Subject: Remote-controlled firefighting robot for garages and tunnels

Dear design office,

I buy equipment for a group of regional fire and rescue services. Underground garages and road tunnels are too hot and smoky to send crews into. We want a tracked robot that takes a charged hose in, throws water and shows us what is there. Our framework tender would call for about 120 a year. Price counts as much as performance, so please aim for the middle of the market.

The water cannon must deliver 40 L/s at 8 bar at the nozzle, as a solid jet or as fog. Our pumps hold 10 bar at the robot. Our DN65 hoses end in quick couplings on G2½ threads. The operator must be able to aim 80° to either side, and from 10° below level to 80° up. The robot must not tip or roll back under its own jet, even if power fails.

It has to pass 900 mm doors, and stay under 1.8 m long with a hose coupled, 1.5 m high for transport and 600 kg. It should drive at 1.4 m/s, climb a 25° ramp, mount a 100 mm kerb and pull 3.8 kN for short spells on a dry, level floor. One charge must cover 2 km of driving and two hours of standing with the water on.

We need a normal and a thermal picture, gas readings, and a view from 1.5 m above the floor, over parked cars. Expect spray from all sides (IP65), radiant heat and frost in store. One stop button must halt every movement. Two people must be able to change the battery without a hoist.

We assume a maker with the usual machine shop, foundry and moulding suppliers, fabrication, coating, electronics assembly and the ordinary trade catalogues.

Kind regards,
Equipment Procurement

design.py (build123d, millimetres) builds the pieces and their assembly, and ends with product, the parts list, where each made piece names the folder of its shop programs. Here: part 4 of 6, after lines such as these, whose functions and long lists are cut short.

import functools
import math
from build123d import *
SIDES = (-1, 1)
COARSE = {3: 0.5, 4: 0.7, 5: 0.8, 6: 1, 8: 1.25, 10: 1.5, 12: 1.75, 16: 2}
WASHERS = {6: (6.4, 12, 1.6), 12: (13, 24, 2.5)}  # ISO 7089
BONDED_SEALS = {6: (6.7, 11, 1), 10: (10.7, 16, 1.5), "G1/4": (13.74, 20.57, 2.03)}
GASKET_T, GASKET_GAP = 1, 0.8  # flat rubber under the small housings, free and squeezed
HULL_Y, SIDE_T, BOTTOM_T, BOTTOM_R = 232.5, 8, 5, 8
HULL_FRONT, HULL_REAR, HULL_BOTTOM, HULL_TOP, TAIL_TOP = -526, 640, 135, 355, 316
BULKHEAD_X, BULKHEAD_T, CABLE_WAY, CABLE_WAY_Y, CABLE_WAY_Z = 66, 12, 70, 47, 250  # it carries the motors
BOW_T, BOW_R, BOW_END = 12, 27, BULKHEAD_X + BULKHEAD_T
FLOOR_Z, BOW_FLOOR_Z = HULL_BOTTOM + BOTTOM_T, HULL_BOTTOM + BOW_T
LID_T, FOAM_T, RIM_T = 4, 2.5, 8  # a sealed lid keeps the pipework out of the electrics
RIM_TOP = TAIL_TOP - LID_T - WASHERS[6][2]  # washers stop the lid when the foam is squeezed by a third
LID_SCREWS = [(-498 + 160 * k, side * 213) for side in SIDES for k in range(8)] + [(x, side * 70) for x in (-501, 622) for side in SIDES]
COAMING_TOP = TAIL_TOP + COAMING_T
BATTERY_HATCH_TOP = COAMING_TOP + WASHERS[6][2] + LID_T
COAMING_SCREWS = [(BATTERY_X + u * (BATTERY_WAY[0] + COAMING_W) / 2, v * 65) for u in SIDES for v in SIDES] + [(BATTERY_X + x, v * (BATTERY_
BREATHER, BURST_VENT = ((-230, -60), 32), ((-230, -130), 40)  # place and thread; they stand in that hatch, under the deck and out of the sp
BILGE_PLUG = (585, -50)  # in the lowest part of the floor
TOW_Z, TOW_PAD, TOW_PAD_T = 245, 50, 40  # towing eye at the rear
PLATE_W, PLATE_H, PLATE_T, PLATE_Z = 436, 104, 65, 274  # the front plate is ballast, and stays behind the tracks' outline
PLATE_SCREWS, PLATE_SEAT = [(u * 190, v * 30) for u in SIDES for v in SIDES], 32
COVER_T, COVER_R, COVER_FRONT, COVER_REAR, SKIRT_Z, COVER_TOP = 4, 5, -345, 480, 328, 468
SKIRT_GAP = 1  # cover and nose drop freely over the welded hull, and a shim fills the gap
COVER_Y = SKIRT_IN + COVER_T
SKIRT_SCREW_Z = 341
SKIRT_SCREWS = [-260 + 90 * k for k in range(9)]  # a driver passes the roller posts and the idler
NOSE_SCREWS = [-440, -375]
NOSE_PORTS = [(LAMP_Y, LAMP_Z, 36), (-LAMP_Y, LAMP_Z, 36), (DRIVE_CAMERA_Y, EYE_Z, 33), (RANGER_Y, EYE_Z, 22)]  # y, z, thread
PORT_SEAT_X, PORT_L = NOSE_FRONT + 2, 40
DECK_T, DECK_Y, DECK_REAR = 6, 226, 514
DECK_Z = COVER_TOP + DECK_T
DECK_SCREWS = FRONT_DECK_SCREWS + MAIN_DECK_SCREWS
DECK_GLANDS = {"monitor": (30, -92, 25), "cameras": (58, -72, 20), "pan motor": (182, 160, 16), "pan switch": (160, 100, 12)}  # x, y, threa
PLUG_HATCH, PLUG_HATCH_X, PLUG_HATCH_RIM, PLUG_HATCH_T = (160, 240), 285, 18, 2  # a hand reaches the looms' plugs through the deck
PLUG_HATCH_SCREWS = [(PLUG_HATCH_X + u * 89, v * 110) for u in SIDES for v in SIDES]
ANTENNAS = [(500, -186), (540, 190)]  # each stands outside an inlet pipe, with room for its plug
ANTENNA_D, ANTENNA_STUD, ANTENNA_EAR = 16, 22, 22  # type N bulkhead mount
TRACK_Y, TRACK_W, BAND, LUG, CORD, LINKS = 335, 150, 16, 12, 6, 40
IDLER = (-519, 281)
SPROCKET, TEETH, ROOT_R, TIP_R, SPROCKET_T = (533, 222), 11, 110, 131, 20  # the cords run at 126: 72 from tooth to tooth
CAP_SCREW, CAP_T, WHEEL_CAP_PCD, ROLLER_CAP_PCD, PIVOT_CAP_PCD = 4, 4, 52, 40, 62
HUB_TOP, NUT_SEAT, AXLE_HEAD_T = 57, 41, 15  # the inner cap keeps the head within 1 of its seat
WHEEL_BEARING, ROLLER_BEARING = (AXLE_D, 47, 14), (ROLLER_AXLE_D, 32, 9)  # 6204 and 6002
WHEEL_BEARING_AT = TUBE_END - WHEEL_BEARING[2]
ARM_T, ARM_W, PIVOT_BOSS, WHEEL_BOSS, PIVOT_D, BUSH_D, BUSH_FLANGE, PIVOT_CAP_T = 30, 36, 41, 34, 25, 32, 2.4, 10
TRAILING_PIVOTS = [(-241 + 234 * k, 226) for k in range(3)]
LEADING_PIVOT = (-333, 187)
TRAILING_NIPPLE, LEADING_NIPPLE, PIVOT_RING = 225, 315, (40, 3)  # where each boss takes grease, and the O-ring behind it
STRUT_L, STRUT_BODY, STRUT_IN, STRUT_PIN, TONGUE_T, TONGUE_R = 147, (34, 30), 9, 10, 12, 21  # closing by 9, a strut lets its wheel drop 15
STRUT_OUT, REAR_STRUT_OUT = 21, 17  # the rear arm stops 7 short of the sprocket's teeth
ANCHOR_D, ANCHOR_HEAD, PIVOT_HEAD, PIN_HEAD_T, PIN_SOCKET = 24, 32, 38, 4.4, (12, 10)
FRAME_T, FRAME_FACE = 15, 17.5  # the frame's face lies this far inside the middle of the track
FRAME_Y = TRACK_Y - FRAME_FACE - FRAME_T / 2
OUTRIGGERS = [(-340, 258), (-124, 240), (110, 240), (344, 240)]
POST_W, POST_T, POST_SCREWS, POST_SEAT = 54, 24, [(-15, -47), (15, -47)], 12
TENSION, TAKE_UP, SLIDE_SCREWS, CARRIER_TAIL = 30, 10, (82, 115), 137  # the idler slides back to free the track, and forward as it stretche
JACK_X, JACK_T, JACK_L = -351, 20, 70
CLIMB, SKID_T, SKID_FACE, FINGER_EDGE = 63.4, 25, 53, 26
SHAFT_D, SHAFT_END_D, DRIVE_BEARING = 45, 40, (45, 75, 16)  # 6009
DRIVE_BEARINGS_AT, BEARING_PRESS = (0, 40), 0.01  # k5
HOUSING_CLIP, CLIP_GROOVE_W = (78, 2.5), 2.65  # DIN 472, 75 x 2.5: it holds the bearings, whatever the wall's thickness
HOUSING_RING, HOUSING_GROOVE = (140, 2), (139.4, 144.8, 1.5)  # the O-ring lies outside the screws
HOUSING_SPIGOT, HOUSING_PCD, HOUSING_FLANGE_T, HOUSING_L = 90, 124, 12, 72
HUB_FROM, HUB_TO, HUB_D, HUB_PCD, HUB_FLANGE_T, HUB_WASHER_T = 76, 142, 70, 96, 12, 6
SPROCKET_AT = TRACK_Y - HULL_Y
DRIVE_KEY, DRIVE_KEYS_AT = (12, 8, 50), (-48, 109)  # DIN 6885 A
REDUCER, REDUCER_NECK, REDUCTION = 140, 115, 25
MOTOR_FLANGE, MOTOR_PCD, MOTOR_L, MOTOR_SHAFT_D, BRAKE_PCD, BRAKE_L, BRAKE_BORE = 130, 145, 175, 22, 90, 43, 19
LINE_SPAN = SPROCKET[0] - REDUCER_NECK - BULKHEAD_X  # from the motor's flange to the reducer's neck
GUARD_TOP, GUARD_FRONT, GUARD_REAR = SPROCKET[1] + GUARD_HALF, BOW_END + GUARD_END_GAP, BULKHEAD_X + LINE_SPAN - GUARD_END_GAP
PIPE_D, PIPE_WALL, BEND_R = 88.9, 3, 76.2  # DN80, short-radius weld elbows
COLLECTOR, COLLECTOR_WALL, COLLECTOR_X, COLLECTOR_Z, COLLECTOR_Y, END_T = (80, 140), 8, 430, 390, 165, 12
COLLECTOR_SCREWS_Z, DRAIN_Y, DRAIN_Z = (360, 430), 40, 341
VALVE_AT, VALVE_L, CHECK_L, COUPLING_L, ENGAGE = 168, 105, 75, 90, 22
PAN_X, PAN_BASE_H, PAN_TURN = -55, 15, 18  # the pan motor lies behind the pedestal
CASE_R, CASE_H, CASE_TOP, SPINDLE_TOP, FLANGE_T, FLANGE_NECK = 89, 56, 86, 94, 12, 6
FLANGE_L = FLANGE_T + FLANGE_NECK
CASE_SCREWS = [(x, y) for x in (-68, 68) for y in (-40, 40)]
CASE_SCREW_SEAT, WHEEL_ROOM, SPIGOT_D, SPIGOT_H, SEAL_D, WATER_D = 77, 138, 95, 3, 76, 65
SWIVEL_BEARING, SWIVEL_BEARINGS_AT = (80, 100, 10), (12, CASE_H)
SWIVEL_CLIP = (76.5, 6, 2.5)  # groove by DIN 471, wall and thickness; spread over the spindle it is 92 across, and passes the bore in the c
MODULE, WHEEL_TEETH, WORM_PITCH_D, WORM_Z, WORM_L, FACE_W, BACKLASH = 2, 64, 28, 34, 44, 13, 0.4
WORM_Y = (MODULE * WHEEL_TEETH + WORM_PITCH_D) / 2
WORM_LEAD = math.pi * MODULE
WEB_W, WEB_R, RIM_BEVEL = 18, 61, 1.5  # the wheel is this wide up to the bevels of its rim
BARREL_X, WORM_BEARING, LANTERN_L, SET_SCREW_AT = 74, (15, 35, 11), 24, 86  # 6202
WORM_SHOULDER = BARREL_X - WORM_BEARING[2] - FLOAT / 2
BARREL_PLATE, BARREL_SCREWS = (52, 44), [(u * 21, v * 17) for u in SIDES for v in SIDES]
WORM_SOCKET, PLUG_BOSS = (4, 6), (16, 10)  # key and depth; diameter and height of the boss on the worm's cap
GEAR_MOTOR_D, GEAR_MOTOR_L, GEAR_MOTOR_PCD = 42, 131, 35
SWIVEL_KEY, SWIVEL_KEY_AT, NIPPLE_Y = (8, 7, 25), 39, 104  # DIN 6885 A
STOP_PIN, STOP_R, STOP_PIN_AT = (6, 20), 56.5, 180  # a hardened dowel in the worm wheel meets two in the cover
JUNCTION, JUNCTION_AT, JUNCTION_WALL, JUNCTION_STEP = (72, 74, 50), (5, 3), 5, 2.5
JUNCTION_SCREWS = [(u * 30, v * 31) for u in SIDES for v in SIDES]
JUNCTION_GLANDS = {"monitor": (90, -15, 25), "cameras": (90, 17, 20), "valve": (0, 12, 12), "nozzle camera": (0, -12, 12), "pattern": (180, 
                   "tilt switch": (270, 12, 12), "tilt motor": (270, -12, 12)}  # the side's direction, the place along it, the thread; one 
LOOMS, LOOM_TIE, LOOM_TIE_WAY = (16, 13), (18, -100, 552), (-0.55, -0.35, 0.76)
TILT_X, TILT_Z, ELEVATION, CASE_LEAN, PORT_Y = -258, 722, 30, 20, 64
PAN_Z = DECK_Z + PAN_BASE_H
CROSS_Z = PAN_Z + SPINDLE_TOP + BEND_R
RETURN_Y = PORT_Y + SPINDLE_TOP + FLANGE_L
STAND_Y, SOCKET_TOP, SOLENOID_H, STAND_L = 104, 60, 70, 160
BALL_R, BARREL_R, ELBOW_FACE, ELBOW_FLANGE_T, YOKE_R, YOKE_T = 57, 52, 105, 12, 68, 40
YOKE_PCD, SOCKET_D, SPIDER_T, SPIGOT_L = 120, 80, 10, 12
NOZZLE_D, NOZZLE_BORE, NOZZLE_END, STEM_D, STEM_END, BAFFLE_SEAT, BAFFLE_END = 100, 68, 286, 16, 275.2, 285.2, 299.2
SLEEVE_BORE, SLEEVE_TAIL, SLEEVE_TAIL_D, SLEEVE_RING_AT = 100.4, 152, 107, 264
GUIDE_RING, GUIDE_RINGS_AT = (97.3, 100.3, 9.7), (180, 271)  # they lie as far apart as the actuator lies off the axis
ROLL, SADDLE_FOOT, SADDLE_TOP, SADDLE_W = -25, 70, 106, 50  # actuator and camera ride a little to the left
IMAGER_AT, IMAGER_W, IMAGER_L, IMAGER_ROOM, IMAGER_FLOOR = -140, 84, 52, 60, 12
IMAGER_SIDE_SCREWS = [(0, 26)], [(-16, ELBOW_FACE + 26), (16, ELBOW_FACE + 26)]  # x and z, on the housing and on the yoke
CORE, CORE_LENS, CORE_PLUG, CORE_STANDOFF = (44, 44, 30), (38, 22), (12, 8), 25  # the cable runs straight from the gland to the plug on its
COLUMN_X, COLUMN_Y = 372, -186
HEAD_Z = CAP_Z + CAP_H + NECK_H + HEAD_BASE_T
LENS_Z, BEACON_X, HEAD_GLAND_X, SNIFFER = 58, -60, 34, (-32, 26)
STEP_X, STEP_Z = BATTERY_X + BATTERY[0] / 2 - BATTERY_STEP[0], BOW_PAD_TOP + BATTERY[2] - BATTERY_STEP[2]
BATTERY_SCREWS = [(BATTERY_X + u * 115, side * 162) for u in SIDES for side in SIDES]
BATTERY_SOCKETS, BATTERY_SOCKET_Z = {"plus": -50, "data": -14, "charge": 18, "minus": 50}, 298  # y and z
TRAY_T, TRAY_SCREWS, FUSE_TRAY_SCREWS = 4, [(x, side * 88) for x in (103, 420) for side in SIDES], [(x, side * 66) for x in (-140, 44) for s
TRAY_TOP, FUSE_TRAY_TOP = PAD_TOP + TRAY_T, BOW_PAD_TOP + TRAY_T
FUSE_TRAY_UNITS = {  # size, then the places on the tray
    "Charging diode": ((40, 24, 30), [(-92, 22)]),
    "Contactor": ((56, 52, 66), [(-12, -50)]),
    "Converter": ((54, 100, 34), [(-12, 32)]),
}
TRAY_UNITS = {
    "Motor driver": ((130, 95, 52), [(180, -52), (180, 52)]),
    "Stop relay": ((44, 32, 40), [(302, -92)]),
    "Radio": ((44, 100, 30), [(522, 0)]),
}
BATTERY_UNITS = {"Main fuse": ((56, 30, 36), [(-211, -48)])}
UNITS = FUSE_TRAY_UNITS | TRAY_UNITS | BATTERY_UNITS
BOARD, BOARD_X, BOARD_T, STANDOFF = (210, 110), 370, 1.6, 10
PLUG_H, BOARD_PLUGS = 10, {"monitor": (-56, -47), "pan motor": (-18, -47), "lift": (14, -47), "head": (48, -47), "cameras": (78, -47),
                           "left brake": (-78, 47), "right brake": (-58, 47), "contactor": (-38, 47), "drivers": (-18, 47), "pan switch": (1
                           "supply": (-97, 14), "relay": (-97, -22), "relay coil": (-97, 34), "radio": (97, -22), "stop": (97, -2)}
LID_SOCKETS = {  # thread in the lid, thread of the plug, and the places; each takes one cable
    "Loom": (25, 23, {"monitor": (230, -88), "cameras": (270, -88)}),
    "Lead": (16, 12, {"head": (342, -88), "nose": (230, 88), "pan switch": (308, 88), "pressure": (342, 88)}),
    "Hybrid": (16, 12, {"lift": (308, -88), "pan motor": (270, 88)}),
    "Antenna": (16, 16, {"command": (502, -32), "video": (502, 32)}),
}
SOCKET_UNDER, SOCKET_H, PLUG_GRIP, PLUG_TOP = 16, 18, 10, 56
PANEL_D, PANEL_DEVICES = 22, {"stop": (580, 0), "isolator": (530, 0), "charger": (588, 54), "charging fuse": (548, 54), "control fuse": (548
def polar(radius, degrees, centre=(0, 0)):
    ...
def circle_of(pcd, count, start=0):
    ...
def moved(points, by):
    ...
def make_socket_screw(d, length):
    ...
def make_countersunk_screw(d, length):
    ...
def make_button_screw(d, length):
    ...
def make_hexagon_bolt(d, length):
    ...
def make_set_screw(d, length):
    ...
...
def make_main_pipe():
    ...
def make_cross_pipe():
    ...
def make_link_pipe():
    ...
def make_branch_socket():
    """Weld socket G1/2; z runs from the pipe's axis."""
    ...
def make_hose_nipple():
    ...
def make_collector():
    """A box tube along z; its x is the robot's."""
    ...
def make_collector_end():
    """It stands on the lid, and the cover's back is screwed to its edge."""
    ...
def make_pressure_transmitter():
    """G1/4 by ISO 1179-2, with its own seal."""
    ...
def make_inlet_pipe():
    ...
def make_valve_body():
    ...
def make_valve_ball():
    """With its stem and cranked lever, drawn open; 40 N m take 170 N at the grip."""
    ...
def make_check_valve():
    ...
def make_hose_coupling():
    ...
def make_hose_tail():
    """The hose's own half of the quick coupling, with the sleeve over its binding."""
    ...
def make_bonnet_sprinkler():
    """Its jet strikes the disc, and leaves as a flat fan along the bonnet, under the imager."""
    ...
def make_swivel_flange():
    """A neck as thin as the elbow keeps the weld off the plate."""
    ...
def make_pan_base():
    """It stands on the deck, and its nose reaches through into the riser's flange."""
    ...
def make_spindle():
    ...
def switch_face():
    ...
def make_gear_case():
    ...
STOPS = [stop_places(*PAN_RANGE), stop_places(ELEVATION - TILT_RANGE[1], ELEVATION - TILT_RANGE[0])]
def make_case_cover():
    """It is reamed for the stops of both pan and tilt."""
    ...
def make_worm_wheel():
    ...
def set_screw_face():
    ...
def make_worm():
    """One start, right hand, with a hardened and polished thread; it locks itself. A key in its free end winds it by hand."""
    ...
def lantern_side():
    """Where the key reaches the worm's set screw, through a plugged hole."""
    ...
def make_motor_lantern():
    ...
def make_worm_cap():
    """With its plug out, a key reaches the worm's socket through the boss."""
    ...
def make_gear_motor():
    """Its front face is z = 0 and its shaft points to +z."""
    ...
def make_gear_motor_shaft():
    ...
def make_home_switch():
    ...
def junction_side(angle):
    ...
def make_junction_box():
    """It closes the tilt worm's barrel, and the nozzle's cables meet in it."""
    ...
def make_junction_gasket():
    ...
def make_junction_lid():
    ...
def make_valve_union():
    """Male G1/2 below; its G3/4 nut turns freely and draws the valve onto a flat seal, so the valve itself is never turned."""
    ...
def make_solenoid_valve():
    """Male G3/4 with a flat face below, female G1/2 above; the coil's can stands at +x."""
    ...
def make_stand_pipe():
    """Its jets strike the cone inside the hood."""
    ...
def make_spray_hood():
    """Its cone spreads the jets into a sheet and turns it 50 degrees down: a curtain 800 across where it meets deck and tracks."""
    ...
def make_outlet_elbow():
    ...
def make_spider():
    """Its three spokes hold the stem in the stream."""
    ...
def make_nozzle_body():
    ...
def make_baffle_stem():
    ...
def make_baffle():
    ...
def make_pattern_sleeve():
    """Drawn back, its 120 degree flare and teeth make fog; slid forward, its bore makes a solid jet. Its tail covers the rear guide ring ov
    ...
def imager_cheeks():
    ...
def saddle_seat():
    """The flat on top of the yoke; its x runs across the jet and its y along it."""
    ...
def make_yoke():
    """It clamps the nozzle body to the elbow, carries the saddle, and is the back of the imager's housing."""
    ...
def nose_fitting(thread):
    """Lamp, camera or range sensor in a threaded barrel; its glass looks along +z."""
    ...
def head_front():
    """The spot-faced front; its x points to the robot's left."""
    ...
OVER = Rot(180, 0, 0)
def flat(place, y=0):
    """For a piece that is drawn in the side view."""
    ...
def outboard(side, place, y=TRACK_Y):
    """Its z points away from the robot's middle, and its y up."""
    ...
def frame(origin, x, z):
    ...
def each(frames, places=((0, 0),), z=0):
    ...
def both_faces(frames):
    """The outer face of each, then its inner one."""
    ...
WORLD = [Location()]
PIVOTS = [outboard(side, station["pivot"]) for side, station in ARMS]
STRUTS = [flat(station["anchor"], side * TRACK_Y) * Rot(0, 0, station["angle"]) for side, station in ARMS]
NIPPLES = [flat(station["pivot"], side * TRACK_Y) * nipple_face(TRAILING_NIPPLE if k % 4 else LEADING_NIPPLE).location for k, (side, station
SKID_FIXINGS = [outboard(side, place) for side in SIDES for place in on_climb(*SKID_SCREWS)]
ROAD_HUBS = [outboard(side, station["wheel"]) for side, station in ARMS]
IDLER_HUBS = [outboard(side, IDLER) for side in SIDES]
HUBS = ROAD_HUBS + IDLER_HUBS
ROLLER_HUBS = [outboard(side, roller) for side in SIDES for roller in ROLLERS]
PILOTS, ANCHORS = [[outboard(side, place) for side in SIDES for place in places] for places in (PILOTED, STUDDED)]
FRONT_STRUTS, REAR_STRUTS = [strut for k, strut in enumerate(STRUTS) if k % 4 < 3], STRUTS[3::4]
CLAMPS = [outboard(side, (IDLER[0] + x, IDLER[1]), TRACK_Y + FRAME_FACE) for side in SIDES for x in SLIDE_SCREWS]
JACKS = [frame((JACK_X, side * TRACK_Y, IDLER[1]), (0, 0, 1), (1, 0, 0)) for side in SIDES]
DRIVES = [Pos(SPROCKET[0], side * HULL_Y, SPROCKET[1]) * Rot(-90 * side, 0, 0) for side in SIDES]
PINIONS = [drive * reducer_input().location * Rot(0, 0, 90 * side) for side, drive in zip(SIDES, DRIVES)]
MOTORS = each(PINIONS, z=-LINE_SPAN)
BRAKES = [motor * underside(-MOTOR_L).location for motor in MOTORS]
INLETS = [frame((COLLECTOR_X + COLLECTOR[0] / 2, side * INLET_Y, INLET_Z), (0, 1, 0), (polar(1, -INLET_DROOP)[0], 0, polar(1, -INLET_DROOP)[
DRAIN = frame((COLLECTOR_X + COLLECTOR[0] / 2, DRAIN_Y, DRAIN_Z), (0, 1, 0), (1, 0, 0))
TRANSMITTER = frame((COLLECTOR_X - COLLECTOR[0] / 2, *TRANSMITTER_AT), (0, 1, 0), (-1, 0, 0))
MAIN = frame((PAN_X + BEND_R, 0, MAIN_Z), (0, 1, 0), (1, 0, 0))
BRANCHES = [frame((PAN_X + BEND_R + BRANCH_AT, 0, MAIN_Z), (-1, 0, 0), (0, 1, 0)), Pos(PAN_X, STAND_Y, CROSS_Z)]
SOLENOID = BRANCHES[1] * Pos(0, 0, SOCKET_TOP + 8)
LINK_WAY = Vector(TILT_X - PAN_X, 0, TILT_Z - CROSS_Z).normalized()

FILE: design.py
ELBOWS = [frame((PAN_X, 0, COVER_TOP - FLANGE_L), (1, 0, 0), (0, 0, -1)), frame((PAN_X, 0, PAN_Z + SPINDLE_TOP), (0, 1, 0), (0, 0, 1)),
          frame((PAN_X, RETURN_Y, CROSS_Z), LINK_WAY, (0, 1, 0)), frame((TILT_X, RETURN_Y, TILT_Z), -LINK_WAY, (0, 1, 0))]
PAN = Pos(PAN_X, 0, PAN_Z) * Rot(0, 0, PAN_TURN)
TILT = Pos(TILT_X, PORT_Y + SPINDLE_TOP, TILT_Z) * Rot(90, 0, 0) * Rot(0, 0, -90 - CASE_LEAN)
SWIVELS = [PAN, TILT]
WORMS = [swivel * frame((0, WORM_Y, WORM_Z), (0, -1, 0), (end, 0, 0)) for swivel, end in zip(SWIVELS, SIDES)]

LANTERNS = [worm * Pos(0, 0, -BARREL_X) * OVER for worm in WORMS]
SWITCHES = [swivel * switch_face().location for swivel in SWIVELS]
GEAR_MOTORS = each(WORMS, z=-BARREL_X - LANTERN_L)
WORM_CAP, JUNCTION_BOX = [worm * Pos(0, 0, BARREL_X) * Rot(0, 0, 180) for worm in WORMS]
JUNCTION_LID = JUNCTION_BOX * Pos(0, 0, JUNCTION[2] + GASKET_GAP)
JET = Pos(TILT_X, 0, TILT_Z) * Rot(0, ELEVATION - 90, 0)
ROLLED = JET * Rot(0, 0, ROLL)
SADDLE = JET * saddle_seat().location
IMAGER = JET * Pos(IMAGER_AT, 0, ELBOW_FACE)
IMAGER_CORE = IMAGER * Pos(0, 0, IMAGER_FLOOR + CORE_STANDOFF)
IMAGER_HOUSING = IMAGER * Pos(0, 0, YOKE_T + GASKET_GAP)

COLUMN = Pos(COLUMN_X, COLUMN_Y, DECK_Z)
HEAD = COLUMN * Pos(0, 0, HEAD_Z)
HEAD_HOUSING = HEAD * Pos(0, 0, GASKET_GAP)
BEZELS = [IMAGER_HOUSING * Pos(0, 0, IMAGER_L), HEAD_HOUSING * head_front().location]
UNDER = Pos(0, 0, -(GASKET_T + GASKET_GAP) / 2)  # a housing's gasket
PORTS = [frame((PORT_SEAT_X, y, z), (0, 0, 1), (-1, 0, 0)) for y, z, _ in NOSE_PORTS]
UNIT_PLACES = {name: each(WORLD, places, z) for units, z in ((FUSE_TRAY_UNITS, FUSE_TRAY_TOP), (TRAY_UNITS, TRAY_TOP), (BATTERY_UNITS, STEP_Z)) for name, (_, places) in units.items()}
PANEL = {name: Pos(*place, TAIL_TOP) for name, place in PANEL_DEVICES.items()}
LID_FIXINGS = each(WORLD, LID_SCREWS, TAIL_TOP) + each(WORLD, COAMING_SCREWS, BATTERY_HATCH_TOP)
ANTENNA_FEET = each(WORLD, ANTENNAS, DECK_Z)
ANTENNA_PORTS = [place * OVER for place in each(ANTENNA_FEET, z=SOCKET_H - ANTENNA_STUD)]
SOCKETS = {kind: each(WORLD, places.values(), TAIL_TOP) for kind, (_, _, places) in LID_SOCKETS.items()}
LID_PORTS = {name: Pos(*place, TAIL_TOP) for _, _, places in LID_SOCKETS.values() for name, place in places.items()}
DECK_PORTS = {name: Pos(x, y, DECK_Z) for name, (x, y, _) in DECK_GLANDS.items()}
JUNCTION_PORTS = {name: JUNCTION_BOX * junction_side(angle).location * Pos(u, 0) for name, (angle, u, _) in JUNCTION_GLANDS.items()}
IMAGER_PORT, HEAD_PORT = IMAGER * OVER, HEAD * Pos(HEAD_GLAND_X, 0, 0)
GLAND_KINDS = {12: ("Lead gland", "3 to 6.5"), 16: ("Small gland", "5 to 9"), 20: ("Gland", "7 to 13"), 25: ("Large gland", "10 to 17")}  # by thread: name, and the cable that it seals
GLANDS = [("imager", IMAGER_PORT, 16), ("head", HEAD_PORT, 16), *[("deck", DECK_PORTS[name], gland[2]) for name, gland in DECK_GLANDS.items()],
          *[("junction", JUNCTION_PORTS[name], gland[2]) for name, gland in JUNCTION_GLANDS.items()]]
TIE = frame(LOOM_TIE, Vector(LOOM_TIE_WAY).cross(Vector(0, 0, 1)).cross(Vector(LOOM_TIE_WAY)), LOOM_TIE_WAY)
SHIELD_SCREWS = [base * cheek.location * Pos(x * cheek.x_dir.X, z) for base, places in zip((IMAGER_HOUSING, JET * Pos(IMAGER_AT, 0)), IMAGER_SIDE_SCREWS) for cheek in imager_cheeks() for x, z in places]


def spot(base, x=0, y=0, z=0):
    """A point of a placed piece, in the robot's frame."""
    return [round(v, 3) for v in (base * Pos(x, y, z)).position]


def way(base, x=0, y=0, z=1):
    """A direction of a placed piece, in the robot's frame."""
    return [round(v, 6) for v in (base * Pos(x, y, z)).position - base.position]


# ---------------------------------------------------------------- words for the product

ABOVE, BELOW, AHEAD, BEHIND, LEFT, RIGHT = [0, 0, 1], [0, 0, -1], [-1, 0, 0], [1, 0, 0], [0, -1, 0], [0, 1, 0]
SIDE_NAMES, OUTWARD = ("left", "right"), (LEFT, RIGHT)
YELLOW, GREY, BLACK, BRIGHT = "#d2bd0c paint", "#70777a paint", "#1a1c1d paint", "aluminium"
S235, S355, C45, ALLOY, STAINLESS = "mild steel S235", "structural steel S355", "steel C45", "alloy steel 42CrMo4", "stainless steel 304"
IRON = "ductile iron"
ALUMINIUM, EXTRUDED, SHEET, CAST, BRONZE, POM = "aluminium 6061-T6", "aluminium 6063-T6", "aluminium 5052-H32", "aluminium A356", "phosphor bronze", "acetal (POM)"
RUBBER, FOAM = "rubber EPDM", "foam"  # the foam is closed-cell EPDM


def copies(name, count=1, batch=0):
    """So many copies of a piece; batch skips as many sets of them."""
    return [f"{name}-{batch * count + k + 1}" for k in range(count)]


def batches(name, *sets):
    """The copies of a piece, dealt out to the sets of places that they were drawn at."""
    names = iter(copies(name, sum(map(len, sets))))
    return [[next(names) for _ in places] for places in sets]


def one(name, index=0):
    return f"{name}-{index + 1}"


def first(*names):
    return [one(name) for name in names]


def made(material, finish, *names):
    return {name: {"folder": name.lower().replace(" ", "_"), "material": material, "finish": finish} for name in names}


def bought(name, material, finish, grams, *threads):
    return {"bought": name, "material": material, "finish": finish, "grams": grams, **({"threads": list(threads)} if threads else {})}


def male(d, pitch, z_from, z_to):
    return {"male": True, "d": d, "pitch": pitch, "from": [0, 0, z_from], "to": [0, 0, z_to]}


def female(d, pitch, z_from, z_to):
    return {**male(d, pitch, z_from, z_to), "male": False}


def tapped(face, places, d, depth, pitch=None):
    return [{"male": False, "d": d, "pitch": pitch or COARSE[d], "from": spot(face.location, *place), "to": spot(face.location, *place, -depth)} for place in places]


def put(names, direction=None, travel=40):
    names = [names] if isinstance(names, str) else names
    return {"put": names, "from": direction, "travel": travel} if direction else {"put": names}


def group(name, start, *steps):
    return {"group": name, "steps": [put(start), *steps]}


def back(direction):
    return [-v for v in direction]


def hinge(name, on, base, axis=(0, 0, 1), **more):
    return {"name": name, "type": "hinge", "on": on, "moves": name, "at": spot(base), "axis": way(base, *axis), **more}


def slide(name, on, base, axis, travel, **more):
    return {**hinge(name, on, base, axis, range=travel, **more), "type": "slide"}


def arm_swing(station, stroke):
    """How far an arm has turned when its strut is that much longer."""
    lever, span = math.dist(station["pivot"], station["pin"]), math.dist(station["pivot"], station["anchor"])
    spread = lambda length: math.degrees(math.acos((lever**2 + span**2 - length**2) / (2 * lever * span)))
    return round(spread(STRUT_L + stroke) - spread(STRUT_L), 2)


def arm_name(k):
    return one("Trailing arm", k - 1 - k // 4) if k % 4 else one("Leading arm", k // 4)


def strut_names(k):
    """Body and rod; the last station of each side has the stronger strut."""
    return [one(name, k // 4) for name in ("Rear strut", "Rear strut rod")] if k % 4 == 3 else [one(name, k - k // 4) for name in ("Strut", "Strut rod")]


def glands_on(host):
    """The names and places of the glands in one housing."""
    return {one(GLAND_KINDS[d][0], [other[2] for other in GLANDS[:k]].count(d)): place for k, (on, place, d) in enumerate(GLANDS) if on == host}


def station_name(k, what):
    return f"{SIDE_NAMES[k // 4]} {what} {k % 4 + 1}"


def twin_wheel(kind, k, halves):
    """What turns with a twin wheel; kind is Wheel or Roller."""
    return [*halves, one(f"{kind} axle", k), one(f"{kind} spacer", k), one(f"{kind} nut", k), *copies(f"{kind} bearing inner", 2, k), *copies(f"{kind} cap", 2, k), *copies(f"{kind} cap screw", 8, k)]


def bearing(kind, k):
    return [one(f"{kind} bearing inner", k), one(f"{kind} bearing outer", k)]


def cap_steps(kind, k, direction):
    return [put(one(f"{kind} cap", k), direction), put(copies(f"{kind} cap screw", 4, k), direction)]


def inner_wheel_steps(kind, k, half, out):
    """Bearings, axle and the inner half of a twin wheel."""
    inward = back(out)
    return [put(bearing(kind, 2 * k + 1), inward), put(one(f"{kind} spacer", k), out, 60), put(bearing(kind, 2 * k), out), put(half, inward), put(one(f"{kind} axle", k), inward, 130), *cap_steps(kind, 2 * k + 1, inward)]


def outer_wheel_steps(s):
    """The outer halves go on last, and come off to change a track: its horns need not pass over any rim."""
    out = OUTWARD[s]
    wheels = [*[("Wheel", k, one("Road wheel", 2 * k)) for k in range(4 * s, 4 * s + 4)], ("Wheel", 8 + s, one("Idler wheel", 2 * s)), *[("Roller", k, one("Roller", 2 * k)) for k in (2 * s, 2 * s + 1)]]
    return [step for kind, k, half in wheels for step in (put(half, out, 70), put(one(f"{kind} nut", k), out), *cap_steps(kind, 2 * k, out))]


def running_gear_steps(s):
    """One side's arms, idler and rollers: each is built on the bench and then hung on the track frame."""
    out, steps = OUTWARD[s], []
    for k in range(4 * s, 4 * s + 4):
        name = station_name(k, "arm")
        steps += [group(name, arm_name(k), put(one("Pivot bush", 2 * k), out), put(one("Pivot bush", 2 * k + 1), back(out)), put(one("Pivot O-ring", k), back(out)), put(one("Pivot nipple", k), way(NIPPLES[k]), 20),
                        put(one("Bearing tube", k), out, 70), put(strut_names(k), way(STRUTS[k], 1, 0, 0), 50), put(one("Strut pin", k), out), *inner_wheel_steps("Wheel", k, one("Road wheel", 2 * k + 1), out)), put(f"@{name}", out, 150)]
    steps += [put(copies(name, count, s), out, 110) for name, count in (("Pivot pin", len(PILOTED)), ("Anchor pin", len(STUDDED)), ("Pivot cap", 4), ("Pivot cap screw", 16), ("Skid spacer", 2), ("Track skid", 1), ("Skid screw", 2))]
    name = f"{SIDE_NAMES[s]} idler"
    steps += [group(name, one("Idler carrier", s), put(one("Bearing tube", 8 + s), out, 70), *inner_wheel_steps("Wheel", 8 + s, one("Idler wheel", 2 * s + 1), out)), put(f"@{name}", AHEAD, 160), put(copies("Clamp washer", 2, s), out, 70),
              put(copies("Clamp bolt", 2, s), out, 70)]
    for k in (2 * s, 2 * s + 1):
        name = f"{SIDE_NAMES[s]} roller {k % 2 + 1}"
        steps += [group(name, one("Roller post", k), *inner_wheel_steps("Roller", k, one("Roller", 2 * k + 1), out)), put(f"@{name}", ABOVE, 120)]
    return steps + [put(copies("Post screw", 4, s), out, 70)]


def track_drive_steps(s):
    out, name = OUTWARD[s], SIDE_NAMES[s]
    lifted_in = [[-40 * v for v in out], [0, 0, 250]]
    return [{"put": [one(piece, s) for piece in ("Reducer", "Reducer output", "Reducer pinion")], "path": lifted_in},
            group(f"{name} cartridge", one("Drive shaft", s), put(bearing("Drive", 2 * s), back(out), 100), put(bearing("Drive", 2 * s + 1), out, 110), put(one("Bearing housing", s), out, 160), put(one("Shaft seal", s), out, 90),
                  {"put": [one("Housing circlip", s)], "in_place": "opened"}, put(one("Housing O-ring", s), back(out), 100), put(copies("Drive key", 2, s), BEHIND, 20)),
            put(f"@{name} cartridge", out, 110), put(copies("Housing screw seal", 6, s), out), put(copies("Housing screw", 6, s), out, 50),
            group(f"{name} sprocket", one("Sprocket hub", s), put(one("Sprocket", s), back(out), 50), put(copies("Sprocket screw", 6, s), out)),
            put(f"@{name} sprocket", out, 90), put(one("Hub washer", s), out), put(one("Hub bolt", s), out),
            {"put": [one("Line shaft", s)], "path": [[-LINE_SPAN, 0, 0], *lifted_in]},
            group(f"{name} motor", [one("Drive motor", s), one("Motor rotor", s)], put([one("Brake", s), one("Brake disc", s)], AHEAD), put(copies("Brake screw", 3, s), AHEAD, 60)),
            {"put": [f"@{name} motor"], "path": [[-60, 0, 0], *lifted_in]}, {"put": copies("Motor screw", 4, s), "path": [[-240, 0, 0], *lifted_in]}]


def swivel_steps(k):
    """The bearings are pressed into cover and case on the bench, by their outer rings. All then slides onto the spindle from the nose, and the circlip goes in through the case's foot."""
    nose, motor_end, flat_side, name = way(SWIVELS[k], 0, 0, -1), way(LANTERNS[k]), way(WORMS[k], -1, 0, 0), ("pan", "tilt")[k]
    return [group(f"{name} cover", one("Case cover", k), put(one("Dirt seal", k), back(nose)), put(bearing("Swivel", 2 * k + 1), nose), put(copies("Stop pin", 2, k), nose)), put(f"@{name} cover", nose, 110),
            put(one("Swivel key", k), way(SWIVELS[k], 1, 0, 0), 20), group(f"{name} wheel", one("Worm wheel", k), put(one("Wheel pin", k), back(nose))),
            put(f"@{name} wheel", nose, 80), group(f"{name} case", one("Gear case", k), put(bearing("Swivel", 2 * k), back(nose), 60)), put(f"@{name} case", nose, 80),
            {"put": [one("Circlip", k), one("Swivel O-ring", k + 1)], "in_place": "opened"},
            group(f"{name} worm", one("Worm", k), put(bearing("Worm", 2 * k + 1), motor_end)),
            {**put(f"@{name} worm", motor_end, 180), "lead": round(WORM_LEAD, 4), "at": spot(WORMS[k])}, put(bearing("Worm", 2 * k), back(motor_end)),
            group(f"{name} motor", [one("Gear motor", k), one("Gear motor shaft", k)], put(one("Motor lantern", k), back(motor_end)), put(copies("Gear motor screw", 4, k), back(motor_end))),
            put(f"@{name} motor", motor_end), put(copies("Lantern screw", 4, k), motor_end, 50), put(one("Worm set screw", k), flat_side), put(one("Lantern plug", k), flat_side),
            put(one(("Worm cap", "Junction box")[k]), back(motor_end)), put(copies("Barrel screw", 4, k), back(motor_end), 70), put(one("Home switch", k), way(SWITCHES[k]), 50), put(one("Switch nut", k), way(SWITCHES[k]), 25),
            put(one("Grease nipple", k), flat_side)]


def swivel_rotor(k):
    return [one(name, k) for name in ("Spindle", "Circlip", "Swivel key", "Worm wheel", "Wheel pin")] + [one("Swivel O-ring", k + 1), *copies("Swivel bearing inner", 2, k)]


def swivel_stator(k):
    pieces = ("Swivel flange", "Gear case", "Case cover", "Dirt seal", "Motor lantern", "Lantern plug", "Gear motor", "Home switch", "Switch nut", "Grease nipple")
    sets = (("Swivel bearing outer", 2), ("Worm bearing outer", 2), ("Stop pin", 2), ("Lantern screw", 4), ("Gear motor screw", 4), ("Barrel screw", 4))
    return [one(name, k) for name in pieces] + [copy for name, count in sets for copy in copies(name, count, k)]


def cable(d, *stops, finish="black rubber"):
    """A stop is a point or (point, direction); a body's name carries the stops that follow it."""
    body, found = "hull", []
    for stop in stops:
        if isinstance(stop, str):
            body = stop
        else:
            found.append([body, *(stop if len(stop) == 2 else (stop, None))])
    for before, stop, after in zip(found, found[1:], found[2:]):
        stop[2] = stop[2] or [round(v, 3) for v in ((Vector(stop[1]) - Vector(before[1])).normalized() + (Vector(after[1]) - Vector(stop[1])).normalized()).normalized()]
    return {"d": d, "finish": finish, "through": [[body, list(point), list(direction)] for body, point, direction in found]}


def out_of(port):
    """The straight run through a gland."""
    return [(spot(port, 0, 0, z), way(port)) for z in (-7, 22)]


def into(port):
    return [(point, back(direction)) for point, direction in out_of(port)[::-1]]


def terminal(name, y, direction, k=0):
    return spot(UNIT_PLACES[name][k], 0, y, UNITS[name][0][2]), direction


def plug(name, direction=ABOVE):
    return [BOARD_X + BOARD_PLUGS[name][0], BOARD_PLUGS[name][1], TRAY_TOP + STANDOFF + BOARD_T + PLUG_H], direction


def under_lid(name, direction=ABOVE, y=0):
    return spot(LID_PORTS[name], 0, y, -SOCKET_UNDER), direction


def service_loop(name, reach):
    """Slack in a lead from the board to the lid: out over the line shaft's guard, and back."""
    socket_x, socket_y, _ = under_lid(name)[0]
    x, side = min(plug(name)[0][0], SPROCKET[0] - REDUCER_NECK - 12), math.copysign(1, socket_y)
    return [((x, side * 120, GUARD_TOP + 5), (0, side, 0)), (((x + socket_x) / 2, side * reach, GUARD_TOP + 5), AHEAD), ((socket_x, side * 118, 270), (0, -side, 0))]


def over_lid(name):
    return spot(LID_PORTS[name], 0, 0, PLUG_TOP), ABOVE


def battery_socket(name):
    return [STEP_X + 16, BATTERY_SOCKETS[name], BATTERY_SOCKET_Z], BEHIND


def under_panel(name, depth, direction=ABOVE, x=0, y=0):
    return spot(PANEL[name], x, y, -depth), direction


def coax(name, k):
    """From the lid over to the inlet pipe, under it, and up into the antenna's plug."""
    side, x = SIDES[k], LID_SOCKETS["Antenna"][2][name][0]
    return cable(5, over_lid(name), ((x, side * 52, 394), OUTWARD[k]), ((x, side * 72, 372), BELOW), (((x + ANTENNAS[k][0]) / 2, side * 125, 342), OUTWARD[k]), (spot(ANTENNA_PORTS[k], 0, 0, PLUG_TOP), ABOVE))


def cable_way(side, out, up, direction=BEHIND):
    """The straight run through a grommet of the bulkhead, that far out and up from its middle."""
    return [([x, side * (CABLE_WAY_Y + out), CABLE_WAY_Z + up], direction) for x in (BULKHEAD_X - 2, BOW_END + 2)[:: direction[0]]]


if __name__ == "__main__":
    once = functools.cache(lambda make, *sizes: make(*sizes))

    assembly = Compound(children=[
        Location() * make_hull_bottom(),  # Hull bottom-1
        Location() * make_bow(),  # Bow-1
        *[flat((0, 0), side * (HULL_Y - SIDE_T / 2)) * once(make_hull_side) for side in SIDES],  # Hull side
        Pos(0, 0, RIM_TOP) * make_hull_rim(),  # Hull rim-1
        Plane.YZ.offset(BULKHEAD_X).location * make_bulkhead(),  # Bulkhead-1
        *[Plane.YZ.offset(BULKHEAD_X).location * Pos(side * CABLE_WAY_Y, CABLE_WAY_Z) * once(make_bulkhead_grommet) for side in SIDES],  # Bulkhead grommet
        *[place * once(make_floor_pad) for place in each(WORLD, BATTERY_SCREWS + FUSE_TRAY_SCREWS, BOW_FLOOR_Z) + each(WORLD, TRAY_SCREWS, FLOOR_Z)],  # Floor pad
        *[outboard(side, place, HULL_Y) * once(make_outrigger) for side in SIDES for place in OUTRIGGERS],  # Outrigger
        *[flat((0, 0), side * FRAME_Y) * once(make_track_frame) for side in SIDES],  # Track frame
        *[place * once(make_jack_block) for place in JACKS],  # Jack block
        *[place * once(make_frame_boss) for place in each(PILOTS, z=-FRAME_FACE - FRAME_T)],  # Frame boss
        Pos(*BILGE_PLUG, HULL_BOTTOM) * OVER * make_bilge_plug(),  # Bilge plug-1
        Plane.YZ.offset(HULL_REAR).location * Pos(0, TOW_Z) * make_eye_bolt(),  # Towing eye-1
        Plane.YZ.offset(HULL_REAR - BOTTOM_T).location * Pos(0, TOW_Z) * make_tow_pad(),  # Tow pad-1
        frame((HULL_FRONT, 0, PLATE_Z), (0, -1, 0), (-1, 0, 0)) * make_front_plate(),  # Front plate-1
        *[place * once(make_socket_screw, 8, 40) for place in each([frame((HULL_FRONT, 0, PLATE_Z), (0, -1, 0), (-1, 0, 0))], PLATE_SCREWS, PLATE_SEAT)],  # Front plate screw
        Pos(0, 0, RIM_TOP + (WASHERS[6][2] - FOAM_T) / 2) * make_lid_gasket(),  # Lid gasket-1
        *[place * once(make_ring, *WASHERS[6]) for place in each(LID_FIXINGS, z=RIM_TOP - TAIL_TOP)],  # Lid stop
        Pos(0, 0, TAIL_TOP) * make_hull_lid(),  # Hull lid-1
        *[place * once(make_ring, *BONDED_SEALS[6]) for place in LID_FIXINGS],  # Lid screw seal
        *[place * once(make_socket_screw, 6, 16) for place in each(LID_FIXINGS, z=BONDED_SEALS[6][2])],  # Lid screw
        Pos(0, 0, TAIL_TOP) * make_coaming(),  # Coaming-1
        Pos(0, 0, COAMING_TOP + (WASHERS[6][2] - FOAM_T) / 2) * make_hatch_gasket(),  # Hatch gasket-1
        Pos(0, 0, BATTERY_HATCH_TOP) * make_battery_hatch(),  # Battery hatch-1
        Pos(*BREATHER[0], BATTERY_HATCH_TOP) * make_vent(BREATHER[1]),  # Breather-1
        Pos(*BURST_VENT[0], BATTERY_HATCH_TOP) * make_vent(BURST_VENT[1]),  # Burst vent-1
        Location() * make_cover(),  # Cover-1
        Plane.YZ.offset(COVER_REAR - COVER_T).location * make_cover_back(),  # Cover back-1
        Location() * make_nose(),  # Nose-1
        *[flat((0, 0), side * (HULL_Y + SKIRT_GAP / 2)) * once(make_skirt_shim) for side in SIDES],  # Skirt shim
        *[outboard(side, (x, SKIRT_SCREW_Z), COVER_Y) * once(make_button_screw, 6, 12) for side in SIDES for x in NOSE_SCREWS + SKIRT_SCREWS],  # Skirt screw
        Pos(0, 0, COVER_TOP) * make_deck(),  # Deck-1
        Pos(0, 0, COVER_TOP) * make_front_deck(),  # Front deck-1
        *[place * once(make_countersunk_screw, 6, 16) for place in each(WORLD, DECK_SCREWS, DECK_Z)],  # Deck screw
        *[place * OVER * once(make_clinch_nut) for place in each(WORLD, DECK_SCREWS, COVER_TOP - COVER_T)],  # Deck nut
        Pos(0, 0, DECK_Z) * make_plug_hatch(),  # Plug hatch-1
        *[place * once(make_button_screw, 6, 8) for place in each(WORLD, PLUG_HATCH_SCREWS, DECK_Z + PLUG_HATCH_T)],  # Hatch screw
        *[place * once(nose_fitting, NOSE_PORTS[0][2]) for place in PORTS[:2]],  # Head lamp
        PORTS[2] * nose_fitting(NOSE_PORTS[2][2]),  # Driving camera-1
        PORTS[3] * nose_fitting(NOSE_PORTS[3][2]),  # Range sensor-1
        bonnet_face().location * make_bonnet_sprinkler(),  # Bonnet sprinkler-1

        *[flat((0, 0), side * TRACK_Y) * once(make_track) for side in SIDES],  # Track
        *[flat(LEADING_PIVOT, side * TRACK_Y) * once(make_leading_arm) for side in SIDES],  # Leading arm
        *[flat(pivot, side * TRACK_Y) * once(make_trailing_arm) for side in SIDES for pivot in TRAILING_PIVOTS],  # Trailing arm
        *[place * once(make_pivot_bush) for place in each(both_faces(PIVOTS), z=ARM_T / 2)],  # Pivot bush
        *[place * once(make_pivot_pin) for place in each(PILOTS, z=-FRAME_FACE)],  # Pivot pin
        *[place * once(make_o_ring, *PIVOT_RING) for place in each(PIVOTS, z=-(ARM_T / 2 + FRAME_FACE) / 2)],  # Pivot O-ring
        *[place * once(make_grease_nipple) for place in NIPPLES],  # Pivot nipple
        *[place * once(make_pivot_cap) for place in each(PIVOTS, z=ARM_T / 2)],  # Pivot cap
        *[place * once(make_countersunk_screw, CAP_SCREW, 16) for place in each(PIVOTS, circle_of(PIVOT_CAP_PCD, 4), ARM_T / 2 + PIVOT_CAP_T)],  # Pivot cap screw
        *[place * once(make_strut_body, STRUT_OUT, ANCHOR_D) for place in FRONT_STRUTS],  # Strut
        *[place * once(make_strut_rod) for place in FRONT_STRUTS],  # Strut rod
        *[place * once(make_strut_body, REAR_STRUT_OUT, PIVOT_D) for place in REAR_STRUTS],  # Rear strut
        *[place * once(make_strut_rod) for place in REAR_STRUTS],  # Rear strut rod
        *[place * once(make_dowel, STRUT_PIN, 24) for place in each(STRUTS, [(-STRUT_L, 0)], -12)],  # Strut pin
        *[place * once(make_anchor_pin) for place in each(ANCHORS, z=-FRAME_FACE)],  # Anchor pin
        *[place * once(make_ring, 10.5, 20, FRAME_FACE - SKID_T / 2) for place in each(SKID_FIXINGS, z=-FRAME_FACE)],  # Skid spacer
        *[flat((0, 0), side * TRACK_Y) * once(make_track_skid) for side in SIDES],  # Track skid
        *[place * once(make_socket_screw, 10, 45) for place in each(SKID_FIXINGS, z=SKID_T / 2)],  # Skid screw
        *[flat(IDLER, side * TRACK_Y) * once(make_idler_carrier) for side in SIDES],  # Idler carrier
        *[place * once(make_ring, *WASHERS[12]) for place in CLAMPS],  # Clamp washer
        *[place * once(make_hexagon_bolt, 12, 50) for place in each(CLAMPS, z=WASHERS[12][2])],  # Clamp bolt
        *[place * once(make_hexagon_bolt, 16, JACK_L) for place in each(JACKS, z=IDLER[0] + CARRIER_TAIL + JACK_L - JACK_X)],  # Jack bolt
        *[place * once(make_nut, 16, 24, 8) for place in each(JACKS, z=JACK_T)],  # Jack nut
        *[place * once(make_road_wheel) for place in both_faces(ROAD_HUBS)],  # Road wheel
        *[place * once(make_idler_wheel) for place in both_faces(IDLER_HUBS)],  # Idler wheel
        *[place * once(make_bearing_tube) for place in HUBS],  # Bearing tube
        *[place * once(make_inner_ring, *WHEEL_BEARING) for place in each(both_faces(HUBS), z=WHEEL_BEARING_AT)],  # Wheel bearing inner
        *[place * once(make_outer_ring, *WHEEL_BEARING) for place in each(both_faces(HUBS), z=WHEEL_BEARING_AT)],  # Wheel bearing outer
        *[place * once(make_wheel_spacer) for place in each(HUBS, z=-WHEEL_BEARING_AT)],  # Wheel spacer
        *[place * once(make_wheel_axle) for place in HUBS],  # Wheel axle
        *[place * once(make_nut, 16, 24, 14.8) for place in each(HUBS, z=NUT_SEAT)],  # Wheel nut
        *[place * once(make_wheel_cap) for place in each(both_faces(HUBS), z=HUB_TOP)],  # Wheel cap
        *[place * once(make_countersunk_screw, CAP_SCREW, 12) for place in each(both_faces(HUBS), circle_of(WHEEL_CAP_PCD, 4), HUB_TOP + CAP_T)],  # Wheel cap screw
        *[place * once(make_roller_post) for place in ROLLER_HUBS],  # Roller post
        *[place * once(make_socket_screw, 8, 40) for place in each(ROLLER_HUBS, POST_SCREWS, POST_SEAT)],  # Post screw
        *[place * once(make_roller) for place in both_faces(ROLLER_HUBS)],  # Roller
        *[place * once(make_inner_ring, *ROLLER_BEARING) for place in each(both_faces(ROLLER_HUBS), z=3)],  # Roller bearing inner
        *[place * once(make_outer_ring, *ROLLER_BEARING) for place in each(both_faces(ROLLER_HUBS), z=3)],  # Roller bearing outer
        *[place * once(make_roller_spacer) for place in each(ROLLER_HUBS, z=-3)],  # Roller spacer
        *[place * once(make_roller_axle) for place in ROLLER_HUBS],  # Roller axle
        *[place * once(make_nut, 12, 18, 10.8) for place in each(ROLLER_HUBS, z=NUT_SEAT)],  # Roller nut
        *[place * once(make_roller_cap) for place in each(both_faces(ROLLER_HUBS), z=HUB_TOP)],  # Roller cap
        *[place * once(make_countersunk_screw, CAP_SCREW, 12) for place in each(both_faces(ROLLER_HUBS), circle_of(ROLLER_CAP_PCD, 4), HUB_TOP + CAP_T)],  # Roller cap screw

        *[place * once(make_reducer_case) for place in DRIVES],  # Reducer
        *[place * once(make_reducer_output) for place in DRIVES],  # Reducer output

        *[place * once(make_reducer_input) for place in PINIONS],  # Reducer pinion
        *[place * once(make_line_shaft) for place in MOTORS],  # Line shaft
        *[place * once(make_drive_motor) for place in MOTORS],  # Drive motor
        *[place * once(make_motor_rotor) for place in MOTORS],  # Motor rotor
        *[place * once(make_socket_screw, 8, 25) for place in each([motor * OVER for motor in MOTORS], circle_of(MOTOR_PCD, 4, 45), 12)],  # Motor screw
        *[place * once(make_brake_body) for place in BRAKES],  # Brake
        *[place * once(make_brake_disc) for place in BRAKES],  # Brake disc
        *[place * once(make_socket_screw, 5, 50) for place in each(BRAKES, circle_of(BRAKE_PCD, 3, 90), BRAKE_L)],  # Brake screw
        *[place * once(make_drive_shaft) for place in DRIVES],  # Drive shaft
        *[drive * Pos(key_floor(SHAFT_END_D, DRIVE_KEY), 0, z) * once(make_key, *DRIVE_KEY) for drive in DRIVES for z in DRIVE_KEYS_AT],  # Drive key
        *[drive * Pos(0, 0, z) * once(make_inner_ring, *DRIVE_BEARING) for drive in DRIVES for z in DRIVE_BEARINGS_AT],  # Drive bearing inner
        *[drive * Pos(0, 0, z) * once(make_outer_ring, *DRIVE_BEARING) for drive in DRIVES for z in DRIVE_BEARINGS_AT],  # Drive bearing outer
        *[place * once(make_bearing_housing) for place in DRIVES],  # Bearing housing
        *[place * once(make_bore_circlip) for place in each(DRIVES, z=DRIVE_BEARINGS_AT[0] - HOUSING_CLIP[1])],  # Housing circlip
        *[place * once(make_o_ring, *HOUSING_RING) for place in each(DRIVES, z=HOUSING_GROOVE[2] / 2)],  # Housing O-ring
        *[place * once(make_shaft_seal, SHAFT_D, 62, 8) for place in each(DRIVES, z=HOUSING_L - 9)],  # Shaft seal
        *[place * once(make_ring, *BONDED_SEALS[10]) for place in each(DRIVES, circle_of(HOUSING_PCD, 6), HOUSING_FLANGE_T)],  # Housing screw seal
        *[place * once(make_socket_screw, 10, 35) for place in each(DRIVES, circle_of(HOUSING_PCD, 6), HOUSING_FLANGE_T + BONDED_SEALS[10][2])],  # Housing screw
        *[place * once(make_sprocket) for place in each(DRIVES, z=SPROCKET_AT)],  # Sprocket
        *[place * once(make_sprocket_hub) for place in DRIVES],  # Sprocket hub
        *[place * once(make_socket_screw, 10, 30) for place in each(DRIVES, circle_of(HUB_PCD, 6, 30), SPROCKET_AT + SPROCKET_T / 2 + HUB_FLANGE_T)],  # Sprocket screw
        *[place * once(make_hub_washer) for place in each(DRIVES, z=HUB_TO)],  # Hub washer
        *[place * once(make_hexagon_bolt, 12, 30) for place in each(DRIVES, z=HUB_TO + HUB_WASHER_T)],  # Hub bolt

        flat((COLLECTOR_X, COLLECTOR_Z)) * make_collector(),  # Collector-1
        *[flat((COLLECTOR_X, 0), side * (COLLECTOR_Y + END_T / 2)) * once(make_collector_end) for side in SIDES],  # Collector end
        *[Plane.YZ.offset(COVER_REAR).location * Pos(side * (COLLECTOR_Y + END_T / 2), z) * once(make_socket_screw, 6, 16) for side in SIDES for z in COLLECTOR_SCREWS_Z],  # Collector screw
        DRAIN * make_ring(*BONDED_SEALS["G1/4"]),  # Drain seal-1
        DRAIN * Pos(0, 0, BONDED_SEALS["G1/4"][2]) * make_drain_plug(),  # Drain plug-1
        TRANSMITTER * make_pressure_transmitter(),  # Pressure transmitter-1
        *[place * once(make_inlet_pipe) for place in INLETS],  # Inlet pipe
        *[place * once(make_valve_body) for place in each(INLETS, z=VALVE_AT)],  # Inlet valve
        *[place * once(make_valve_ball) for place in each(INLETS, z=VALVE_AT)],  # Valve ball
        *[place * once(make_check_valve) for place in each(INLETS, z=VALVE_AT + VALVE_L)],  # Check valve
        INLETS[0] * Pos(0, 0, VALVE_AT + VALVE_L + CHECK_L) * once(make_hose_coupling),  # Hose coupling-1
        INLETS[1] * Pos(0, 0, VALVE_AT + VALVE_L + CHECK_L) * once(make_hose_coupling),  # Spare coupling-1
        INLETS[0] * Pos(0, 0, VALVE_AT + VALVE_L + CHECK_L + COUPLING_L) * make_hose_tail(),  # Hose tail-1
        MAIN * make_main_pipe(),  # Main pipe-1
        *[place * once(make_branch_socket) for place in BRANCHES],  # Branch socket
        BRANCHES[0] * Pos(0, 0, SOCKET_TOP + 8) * make_hose_nipple(),  # Hose nipple-1
        *[place * once(make_weld_elbow) for place in ELBOWS],  # Weld elbow
        *[place * once(make_swivel_flange) for place in (PAN * Pos(0, 0, COVER_TOP - PAN_Z), TILT)],  # Swivel flange
        frame((PAN_X, BEND_R, CROSS_Z), (0, 0, 1), (0, 1, 0)) * make_cross_pipe(),  # Cross pipe-1
        frame(Vector(PAN_X, RETURN_Y + BEND_R, CROSS_Z) + LINK_WAY * BEND_R, (0, 1, 0), LINK_WAY) * make_link_pipe(),  # Link pipe-1
        SOLENOID * make_valve_union(),  # Valve union-1
        SOLENOID * make_solenoid_valve(),  # Solenoid valve-1
        SOLENOID * Pos(0, 0, SOLENOID_H) * make_stand_pipe(),  # Stand pipe-1
        SOLENOID * Pos(0, 0, SOLENOID_H) * make_spray_hood(),  # Spray hood-1

        PAN * make_pan_base(),  # Pan base-1
        *[place * once(make_o_ring, 71, 3) for place in [PAN * Pos(0, 0, -PAN_BASE_H - DECK_T - 3), *each(SWIVELS, z=-3)]],  # Swivel O-ring
        *[place * once(make_spindle) for place in SWIVELS],  # Spindle
        *[place * once(make_gear_case) for place in SWIVELS],  # Gear case
        *[place * once(make_case_cover) for place in SWIVELS],  # Case cover
        *[place * once(make_shaft_seal, 90, 110, 12) for place in each(SWIVELS, z=CASE_TOP - 14)],  # Dirt seal
        *[swivel * Pos(0, 0, z) * once(make_inner_ring, *SWIVEL_BEARING) for swivel in SWIVELS for z in SWIVEL_BEARINGS_AT],  # Swivel bearing inner
        *[swivel * Pos(0, 0, z) * once(make_outer_ring, *SWIVEL_BEARING) for swivel in SWIVELS for z in SWIVEL_BEARINGS_AT],  # Swivel bearing outer
        *[place * once(make_circlip) for place in each(SWIVELS, z=SWIVEL_BEARINGS_AT[0] - SWIVEL_CLIP[2])],  # Circlip
        *[place * once(make_key, *SWIVEL_KEY) for place in each(SWIVELS, [(key_floor(SWIVEL_BEARING[0], SWIVEL_KEY), 0)], SWIVEL_KEY_AT)],  # Swivel key
        *[place * once(make_worm_wheel) for place in SWIVELS],  # Worm wheel
        *[place * once(make_dowel, *STOP_PIN) for place in each(SWIVELS, [polar(STOP_R, STOP_PIN_AT)], WORM_Z + (WEB_W - STOP_PIN[1]) / 2)],  # Wheel pin
        *[place * once(make_dowel, *STOP_PIN) for swivel, stops in zip(SWIVELS, STOPS) for place in each([swivel], stops, CASE_H - STOP_PIN[1] / 2)],  # Stop pin
        *[place * once(make_worm) for place in WORMS],  # Worm
        *[place * once(make_inner_ring, *WORM_BEARING) for place in each(both_faces(WORMS), z=WORM_SHOULDER)],  # Worm bearing inner
        *[place * once(make_outer_ring, *WORM_BEARING) for place in each(both_faces(WORMS), z=WORM_SHOULDER)],  # Worm bearing outer
        *[worm * set_screw_face().offset(-1).location * once(make_set_screw, 4, 4) for worm in WORMS],  # Worm set screw
        *[place * once(make_motor_lantern) for place in LANTERNS],  # Motor lantern
        *[lantern * lantern_side().location * once(make_set_screw, 6, 6) for lantern in LANTERNS],  # Lantern plug
        *[place * once(make_socket_screw, 4, 35) for place in each(LANTERNS, BARREL_SCREWS, LANTERN_L)],  # Lantern screw
        *[place * once(make_gear_motor) for place in GEAR_MOTORS],  # Gear motor
        *[place * once(make_gear_motor_shaft) for place in GEAR_MOTORS],  # Gear motor shaft
        *[place * once(make_countersunk_screw, 4, 30) for place in each([lantern * OVER for lantern in LANTERNS], circle_of(GEAR_MOTOR_PCD, 4, 45))],  # Gear motor screw
        *[place * once(make_home_switch) for place in SWITCHES],  # Home switch
        *[place * once(make_nut, 8, 13, 4) for place in SWITCHES],  # Switch nut
        *[swivel * frame((0, NIPPLE_Y, WORM_Z), (1, 0, 0), (0, 1, 0)) * once(make_grease_nipple) for swivel in SWIVELS],  # Grease nipple
        *[place * once(make_socket_screw, 8, 110) for place in each([PAN], CASE_SCREWS, CASE_SCREW_SEAT)],  # Pan screw
        *[place * once(make_socket_screw, 8, 90) for place in each([TILT], CASE_SCREWS, CASE_SCREW_SEAT)],  # Tilt screw
        WORM_CAP * make_worm_cap(),  # Worm cap-1
        WORM_CAP * Pos(0, 0, PLUG_BOSS[1]) * once(make_set_screw, 6, 6),  # Worm plug-1
        JUNCTION_BOX * make_junction_box(),  # Junction box-1
        *[place * once(make_socket_screw, 4, 16) for place in each([WORM_CAP, JUNCTION_BOX], BARREL_SCREWS, 6)],  # Barrel screw
        JUNCTION_LID * UNDER * make_junction_gasket(),  # Junction gasket-1
        JUNCTION_LID * make_junction_lid(),  # Junction lid-1
        *[place * once(make_countersunk_screw, 4, 12) for place in each([JUNCTION_LID], moved(JUNCTION_SCREWS, JUNCTION_AT), CAP_T)],  # Junction screw

        JET * make_outlet_elbow(),  # Outlet elbow-1
        JET * Pos(0, 0, ELBOW_FACE - SPIGOT_L - SPIDER_T) * make_spider(),  # Spider-1
        JET * make_baffle_stem(),  # Baffle stem-1
        JET * make_baffle(),  # Baffle-1
        *[place * once(make_socket_screw, 8, 25) for place in (JET * Pos(0, 0, ELBOW_FACE - SPIGOT_L - SPIDER_T) * OVER, JET * Pos(0, 0, BAFFLE_SEAT))],  # Stem screw
        JET * make_nozzle_body(),  # Nozzle body-1
        JET * Pos(0, 0, ELBOW_FACE - SPIGOT_L + 6) * make_o_ring(75, 3),  # Nozzle O-ring-1
        JET * Pos(0, 0, SLEEVE_RING_AT) * make_o_ring(95, 3),  # Sleeve O-ring-1
        *[JET * Pos(0, 0, z) * once(make_ring, *GUIDE_RING) for z in GUIDE_RINGS_AT],  # Guide ring
        JET * make_yoke(),  # Yoke-1
        *[place * once(make_socket_screw, 6, 45) for place in each([ROLLED], circle_of(YOKE_PCD, 4, 45), ELBOW_FACE + YOKE_T - 10)],  # Yoke screw
        ROLLED * make_pattern_sleeve(),  # Pattern sleeve-1
